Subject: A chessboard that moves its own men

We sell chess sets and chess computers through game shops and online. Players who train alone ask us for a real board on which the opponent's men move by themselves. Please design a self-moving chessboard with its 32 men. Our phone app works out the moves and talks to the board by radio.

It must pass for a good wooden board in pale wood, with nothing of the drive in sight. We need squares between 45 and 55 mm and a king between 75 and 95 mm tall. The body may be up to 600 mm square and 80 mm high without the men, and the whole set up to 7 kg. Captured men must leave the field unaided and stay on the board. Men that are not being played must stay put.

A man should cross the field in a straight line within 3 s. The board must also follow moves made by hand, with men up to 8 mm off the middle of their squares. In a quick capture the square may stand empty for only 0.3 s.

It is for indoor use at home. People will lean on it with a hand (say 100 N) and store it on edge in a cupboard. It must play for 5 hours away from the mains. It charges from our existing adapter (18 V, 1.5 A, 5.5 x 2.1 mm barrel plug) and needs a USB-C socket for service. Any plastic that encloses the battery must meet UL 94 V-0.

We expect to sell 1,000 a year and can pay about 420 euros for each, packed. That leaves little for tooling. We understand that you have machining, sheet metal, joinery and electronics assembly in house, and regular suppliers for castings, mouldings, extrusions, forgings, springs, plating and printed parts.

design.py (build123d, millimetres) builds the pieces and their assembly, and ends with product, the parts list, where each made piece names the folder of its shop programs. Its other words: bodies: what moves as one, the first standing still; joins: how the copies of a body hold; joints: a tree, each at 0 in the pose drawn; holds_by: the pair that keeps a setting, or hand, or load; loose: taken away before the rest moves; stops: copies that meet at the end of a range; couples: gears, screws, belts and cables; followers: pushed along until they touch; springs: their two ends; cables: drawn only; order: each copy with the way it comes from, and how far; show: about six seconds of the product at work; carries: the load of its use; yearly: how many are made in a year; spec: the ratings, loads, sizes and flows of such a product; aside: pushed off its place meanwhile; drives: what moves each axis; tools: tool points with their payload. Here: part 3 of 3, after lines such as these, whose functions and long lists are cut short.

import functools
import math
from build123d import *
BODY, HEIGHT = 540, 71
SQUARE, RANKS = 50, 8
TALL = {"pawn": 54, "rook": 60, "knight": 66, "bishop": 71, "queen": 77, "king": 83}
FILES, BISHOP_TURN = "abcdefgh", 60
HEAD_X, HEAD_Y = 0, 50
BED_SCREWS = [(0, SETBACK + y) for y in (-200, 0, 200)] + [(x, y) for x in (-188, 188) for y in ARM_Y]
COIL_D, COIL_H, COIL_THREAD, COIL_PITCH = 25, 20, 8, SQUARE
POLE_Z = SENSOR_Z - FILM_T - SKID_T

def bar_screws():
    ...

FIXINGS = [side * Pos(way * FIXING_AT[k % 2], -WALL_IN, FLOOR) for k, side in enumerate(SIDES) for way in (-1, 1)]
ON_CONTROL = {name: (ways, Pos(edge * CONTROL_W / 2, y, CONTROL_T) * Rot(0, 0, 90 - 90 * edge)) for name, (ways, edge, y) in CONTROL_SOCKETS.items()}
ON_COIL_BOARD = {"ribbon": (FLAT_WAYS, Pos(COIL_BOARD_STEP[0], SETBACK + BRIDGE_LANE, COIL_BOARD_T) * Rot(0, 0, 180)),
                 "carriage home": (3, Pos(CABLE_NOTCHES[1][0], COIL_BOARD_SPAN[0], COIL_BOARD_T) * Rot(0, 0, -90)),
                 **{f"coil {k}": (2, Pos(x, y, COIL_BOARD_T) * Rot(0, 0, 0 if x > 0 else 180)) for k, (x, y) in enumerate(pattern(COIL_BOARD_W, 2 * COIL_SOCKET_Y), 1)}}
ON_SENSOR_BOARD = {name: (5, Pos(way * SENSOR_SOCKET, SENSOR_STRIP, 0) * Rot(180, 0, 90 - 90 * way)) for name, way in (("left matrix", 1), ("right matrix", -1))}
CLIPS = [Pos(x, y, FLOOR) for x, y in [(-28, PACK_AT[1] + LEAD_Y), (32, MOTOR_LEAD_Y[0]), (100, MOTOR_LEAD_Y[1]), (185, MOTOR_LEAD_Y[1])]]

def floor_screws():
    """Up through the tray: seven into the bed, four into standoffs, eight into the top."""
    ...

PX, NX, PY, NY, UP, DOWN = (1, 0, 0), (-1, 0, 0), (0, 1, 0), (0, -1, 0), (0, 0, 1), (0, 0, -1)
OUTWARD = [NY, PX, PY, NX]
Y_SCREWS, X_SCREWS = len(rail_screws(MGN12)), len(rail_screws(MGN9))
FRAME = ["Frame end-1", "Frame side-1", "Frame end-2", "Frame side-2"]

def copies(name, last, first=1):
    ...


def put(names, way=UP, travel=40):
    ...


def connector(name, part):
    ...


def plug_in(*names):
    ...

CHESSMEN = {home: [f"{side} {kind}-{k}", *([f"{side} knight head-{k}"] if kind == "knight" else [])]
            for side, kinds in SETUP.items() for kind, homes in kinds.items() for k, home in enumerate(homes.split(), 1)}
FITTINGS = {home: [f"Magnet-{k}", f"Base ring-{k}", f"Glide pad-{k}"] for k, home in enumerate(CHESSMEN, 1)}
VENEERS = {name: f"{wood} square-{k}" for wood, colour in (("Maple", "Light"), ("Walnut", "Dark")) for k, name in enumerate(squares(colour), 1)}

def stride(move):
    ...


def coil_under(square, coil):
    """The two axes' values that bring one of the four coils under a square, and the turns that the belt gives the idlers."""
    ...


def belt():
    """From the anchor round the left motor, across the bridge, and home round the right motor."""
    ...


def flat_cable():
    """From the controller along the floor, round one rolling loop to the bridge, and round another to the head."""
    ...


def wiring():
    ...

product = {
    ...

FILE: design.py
    # two motors of 0.08 N m running at 0.6 A and 0.13 N m holding at 0.8 A, on pulleys of 6.37 mm pitch radius;
    "drives": [
        {"joint": "bridge", "by": ["Motor-1", "Motor rotor-1"], "rated": 25, "peak": 40, "speed": 150, "with": "carriage"},
        {"joint": "carriage", "by": ["Motor-2", "Motor rotor-2"], "rated": 25, "peak": 40, "speed": 150, "with": "bridge"},
    ],
    "tools": [{"on": "Electromagnet-4", "at": [HEAD_X + COIL_PITCH / 2, HEAD_Y + COIL_PITCH / 2, POLE_Z], "payload_kg": 0.02}],
    "carries": [{"on": ["Carrier panel-1"], "newtons": 100}],  # a hand that leans on the field
    # Rails:
    #   VIN    18 V, 1.5 A    outside mains adapter -> barrel socket -> fuse F1, 2 A -> charger U2
    #   VBAT   11.1 V, 2 A    battery -> three way plug (plus, minus, thermistor) -> fuse F2, 2 A; charged at 1 A by U2
    #   +12V   VBAT behind the power switch, which so cuts motors and coils
    #   +3V3   3.3 V, 0.5 A   step-down U3 -> radio controller U1, driver logic, sensor boards
    # Loads and inputs:
    #   left and right motor, chopped to 0.6 A a phase    drivers U4 and U5    four cores each, along the floor
    #   four coils, 0.33 A, one at a time                 Q1 to Q4             flat cable -> coil board with flyback diodes -> two cores each
    #   bridge and carriage home switches                 inputs of U1         two cores each; the carriage's goes by the coil board and the flat cable
    #   500 Hall switches, scanned row by row             I2C from U1          five cores to each sensor board, from two like sockets; the fifth is ground, and sets the left board's address
    #   USB-C data lines                                  U1                   through the TVS array U6, right behind the socket
    # Draw: 5.8 W in the windings and drivers, 3.8 W of work at most, 3.4 W in a coil and 0.6 W of logic, 1.4 A from a flat pack (1.9 A at 0.8 A a phase).
    # Between moves the motors hold at 0.2 A, and a game takes 4.5 W in the mean.
    "cables": belt() + flat_cable() + wiring(),
    "order": [
        put("Tray-1"), put(copies("Cable clip", len(CLIPS))), put(copies("Cable clamp", 2)), put("Cable trough-1"),
        {"group": "gantry", "steps": [
            put("Rail bed-1"), put(["Fixed rail-1", "Bridge block-1"]), put(copies("Fixed rail screw", Y_SCREWS // 2)),
            {**put(copies("Fixed rail screw", Y_SCREWS, Y_SCREWS // 2 + 1)), "aside": {"Bridge block-1": [0, -HEAD_Y, 0]}}, put(copies("Bumper", 4)),
            put(copies("Bumper screw", 4)), put(copies("Switch spacer", 2)), put(["Home switch-1", "Home switch lever-1"]), put(copies("Long switch screw", 2)),
            put(copies("Side bar", 2)), put(copies("Bar screw", len(bar_screws()))),
            *[step for k, outward, inward in ((1, NX, PX), (2, PX, NX)) for step in (
                {"group": f"motor unit {k}", "steps": [
                    put(f"Motor bracket-{k}"), put(copies("Clinch nut", 2 * k, 2 * k - 1), outward), put([f"Motor-{k}", f"Motor rotor-{k}", f"Pulley-{k}"], DOWN, 50),
                    put(copies("Motor screw", 4 * k, 4 * k - 3))]},
                put(f"@motor unit {k}", outward), put(copies("Bracket screw", 2 * k, 2 * k - 1), inward),
                {"group": f"tensioner {k}", "steps": [
                    put(f"Tension plate-{k}"), put(f"Idler post-{k}"), put(f"Post screw-{k}", DOWN), put([f"Rear idler race-{k}", f"Rear idler-{k}"]), put(f"E-clip-{k}", NX, 10)]},
                put(f"@tensioner {k}", UP, 50))],
            put(copies("Tension washer", 2)), put(copies("Tension screw", 2)),
            {"group": "bridge", "steps": [
                put("Bridge plate-1"), put("Home pin-1"), put(["Bridge rail-1", "Carriage block-1"]), put(copies("Bridge rail screw", X_SCREWS)),
                put(copies("Buffer", 2)), put(copies("Buffer screw", 2)), put(copies("Cable trough", 3, 2)), put("Cable clamp-3", DOWN), put("Cable clamp-4"),
                put(copies("Idler washer", 4)), *[put([f"Bridge idler race-{k}", f"Bridge idler-{k}"]) for k in (1, 2, 3, 4)],
                put(copies("Idler screw", 4)), put(copies("Idler nut", 4), DOWN)]},
            put("@bridge"), {**put(copies("Saddle screw", 4)), "aside": {"Carriage block-1": [SQUARE, 0, 0]}},
            {"group": "carriage", "steps": [
                put("Carriage base-1"), put(copies("Guide post", 2)), put(copies("Guide screw", 2), DOWN),
                put(["Home switch-2", "Home switch lever-2"], DOWN), put(copies("Short switch screw", 2), DOWN),
                {"group": "belt", "steps": [put("Belt anchor-1"), put("Belt-1")]}, put("@belt", DOWN), put(copies("Anchor screw", 2))]},
            put("@carriage"), put(copies("Carriage screw", 4)),
            # the belt is laid round its wheels here, the jack screws draw it to 12 N a strand, and the clamp screws lock the cranks
            put("Jack screw-1", PX), put("Jack screw-2", NX), put(copies("Tension washer", 4, 3)), put(copies("Tension screw", 4, 3))]},
        put("@gantry", UP, 60), put(copies("Floor screw", len(BED_SCREWS)), DOWN),
        {"group": "controller", "steps": [
            put("Controller board-1"), put(["Power switch-1", "Power switch stem-1"], DOWN), put(["Barrel socket-1", "USB socket-1"], DOWN),
            put([connector(name, "socket") for name in ON_CONTROL], DOWN), put(copies("Standoff", 4), DOWN), put(copies("Controller screw", 4))]},
        {"put": ["@controller"], "path": [[0, 6, 0], [0, 0, 40]]}, put(copies("Floor screw", len(BED_SCREWS) + 4, len(BED_SCREWS) + 1), DOWN), put("Switch cap-1", NY, 15),
        put("Battery-1"), {"group": "cover", "steps": [put("Battery cover-1"), put("Foam pad-1", DOWN)]}, put("@cover"),
        put(copies("Floor bolt", 2), DOWN), put(copies("Washer", 2)), put(copies("Floor nut", 2)),
        {"group": "head", "steps": [
            put("Carriage plate-1"), put(copies("Spring cup", 2)), put("Cable clamp-5", DOWN), put(copies("Electromagnet", 4)), put(copies("Coil screw", 4), DOWN), put(copies("Skid", 4)),
            {"group": "coil board", "steps": [put("Coil board-1"), put([connector(name, "socket") for name in ON_COIL_BOARD])]},
            put(copies("Board spacer", 2)), put("@coil board"), put(copies("Board washer", 2)), put(copies("Coil board screw", 2))]},
        put(copies("Head spring", 2)), put("@head"), put(copies("Keeper washer", 2)), put(copies("Keeper screw", 2)), *plug_in(*ON_COIL_BOARD, *ON_CONTROL),
        {"group": "top", "steps": [
            *[put(name, way) for name, way in zip(FRAME, OUTWARD)], put(copies("Spline", 4), DOWN), put("Carrier panel-1"), put(copies("Dowel", 4)),
            *[put([copy for name, copy in VENEERS.items() if (FILES.index(name[0]) % 2, int(name[1]) % 2) == (i, j)]) for i in (0, 1) for j in (0, 1)],
            *[put(copies(name, count)[k::count // 2]) for name, count in (("Walnut line", 4), ("Border veneer", 8), ("Outer band", 4)) for k in range(count // 2)],
            *[put(name, DOWN, 50) for name in copies("Sensor board", 2)], put([connector(name, "socket") for name in ON_SENSOR_BOARD], DOWN), put("Wear film-1", DOWN, 50),
            put(copies("Fixing block", len(FIXINGS)), DOWN), put(copies("Insert", len(FIXINGS)), DOWN), *plug_in(*ON_SENSOR_BOARD)]},
        put("@top", UP, 80), put(copies("Floor screw", len(floor_screws()), len(BED_SCREWS) + 5), DOWN), put(copies("Foot", 5), DOWN),
        *[{"group": home, "steps": [put(wood[0]), *[put(head) for head in wood[1:]], *[put(name, DOWN, 15) for name in FITTINGS[home]]]} for home, wood in CHESSMEN.items()],
        *[put(f"@{home}", UP, 90) for home in CHESSMEN],
    ],
    "show": [
        {"move": coil_under("f1", 1), "seconds": 1.2},
        {"move": {**coil_under("c4", 1), "bishop move": stride("bishop move").length}, "seconds": 1.6},
        {"move": coil_under("e7", 4), "seconds": 1.2},
        {"move": {**coil_under("e6", 4), "pawn move": stride("pawn move").length}, "seconds": 0.7},
        {"move": coil_under("h1", 4), "seconds": 1.8},
    ],
    "spec": {"size": [BODY, BODY, HEIGHT + TALL["king"]], "grams": 5840, "volts": 11.1, "watts": 4.5, "run_hours": 5},
}
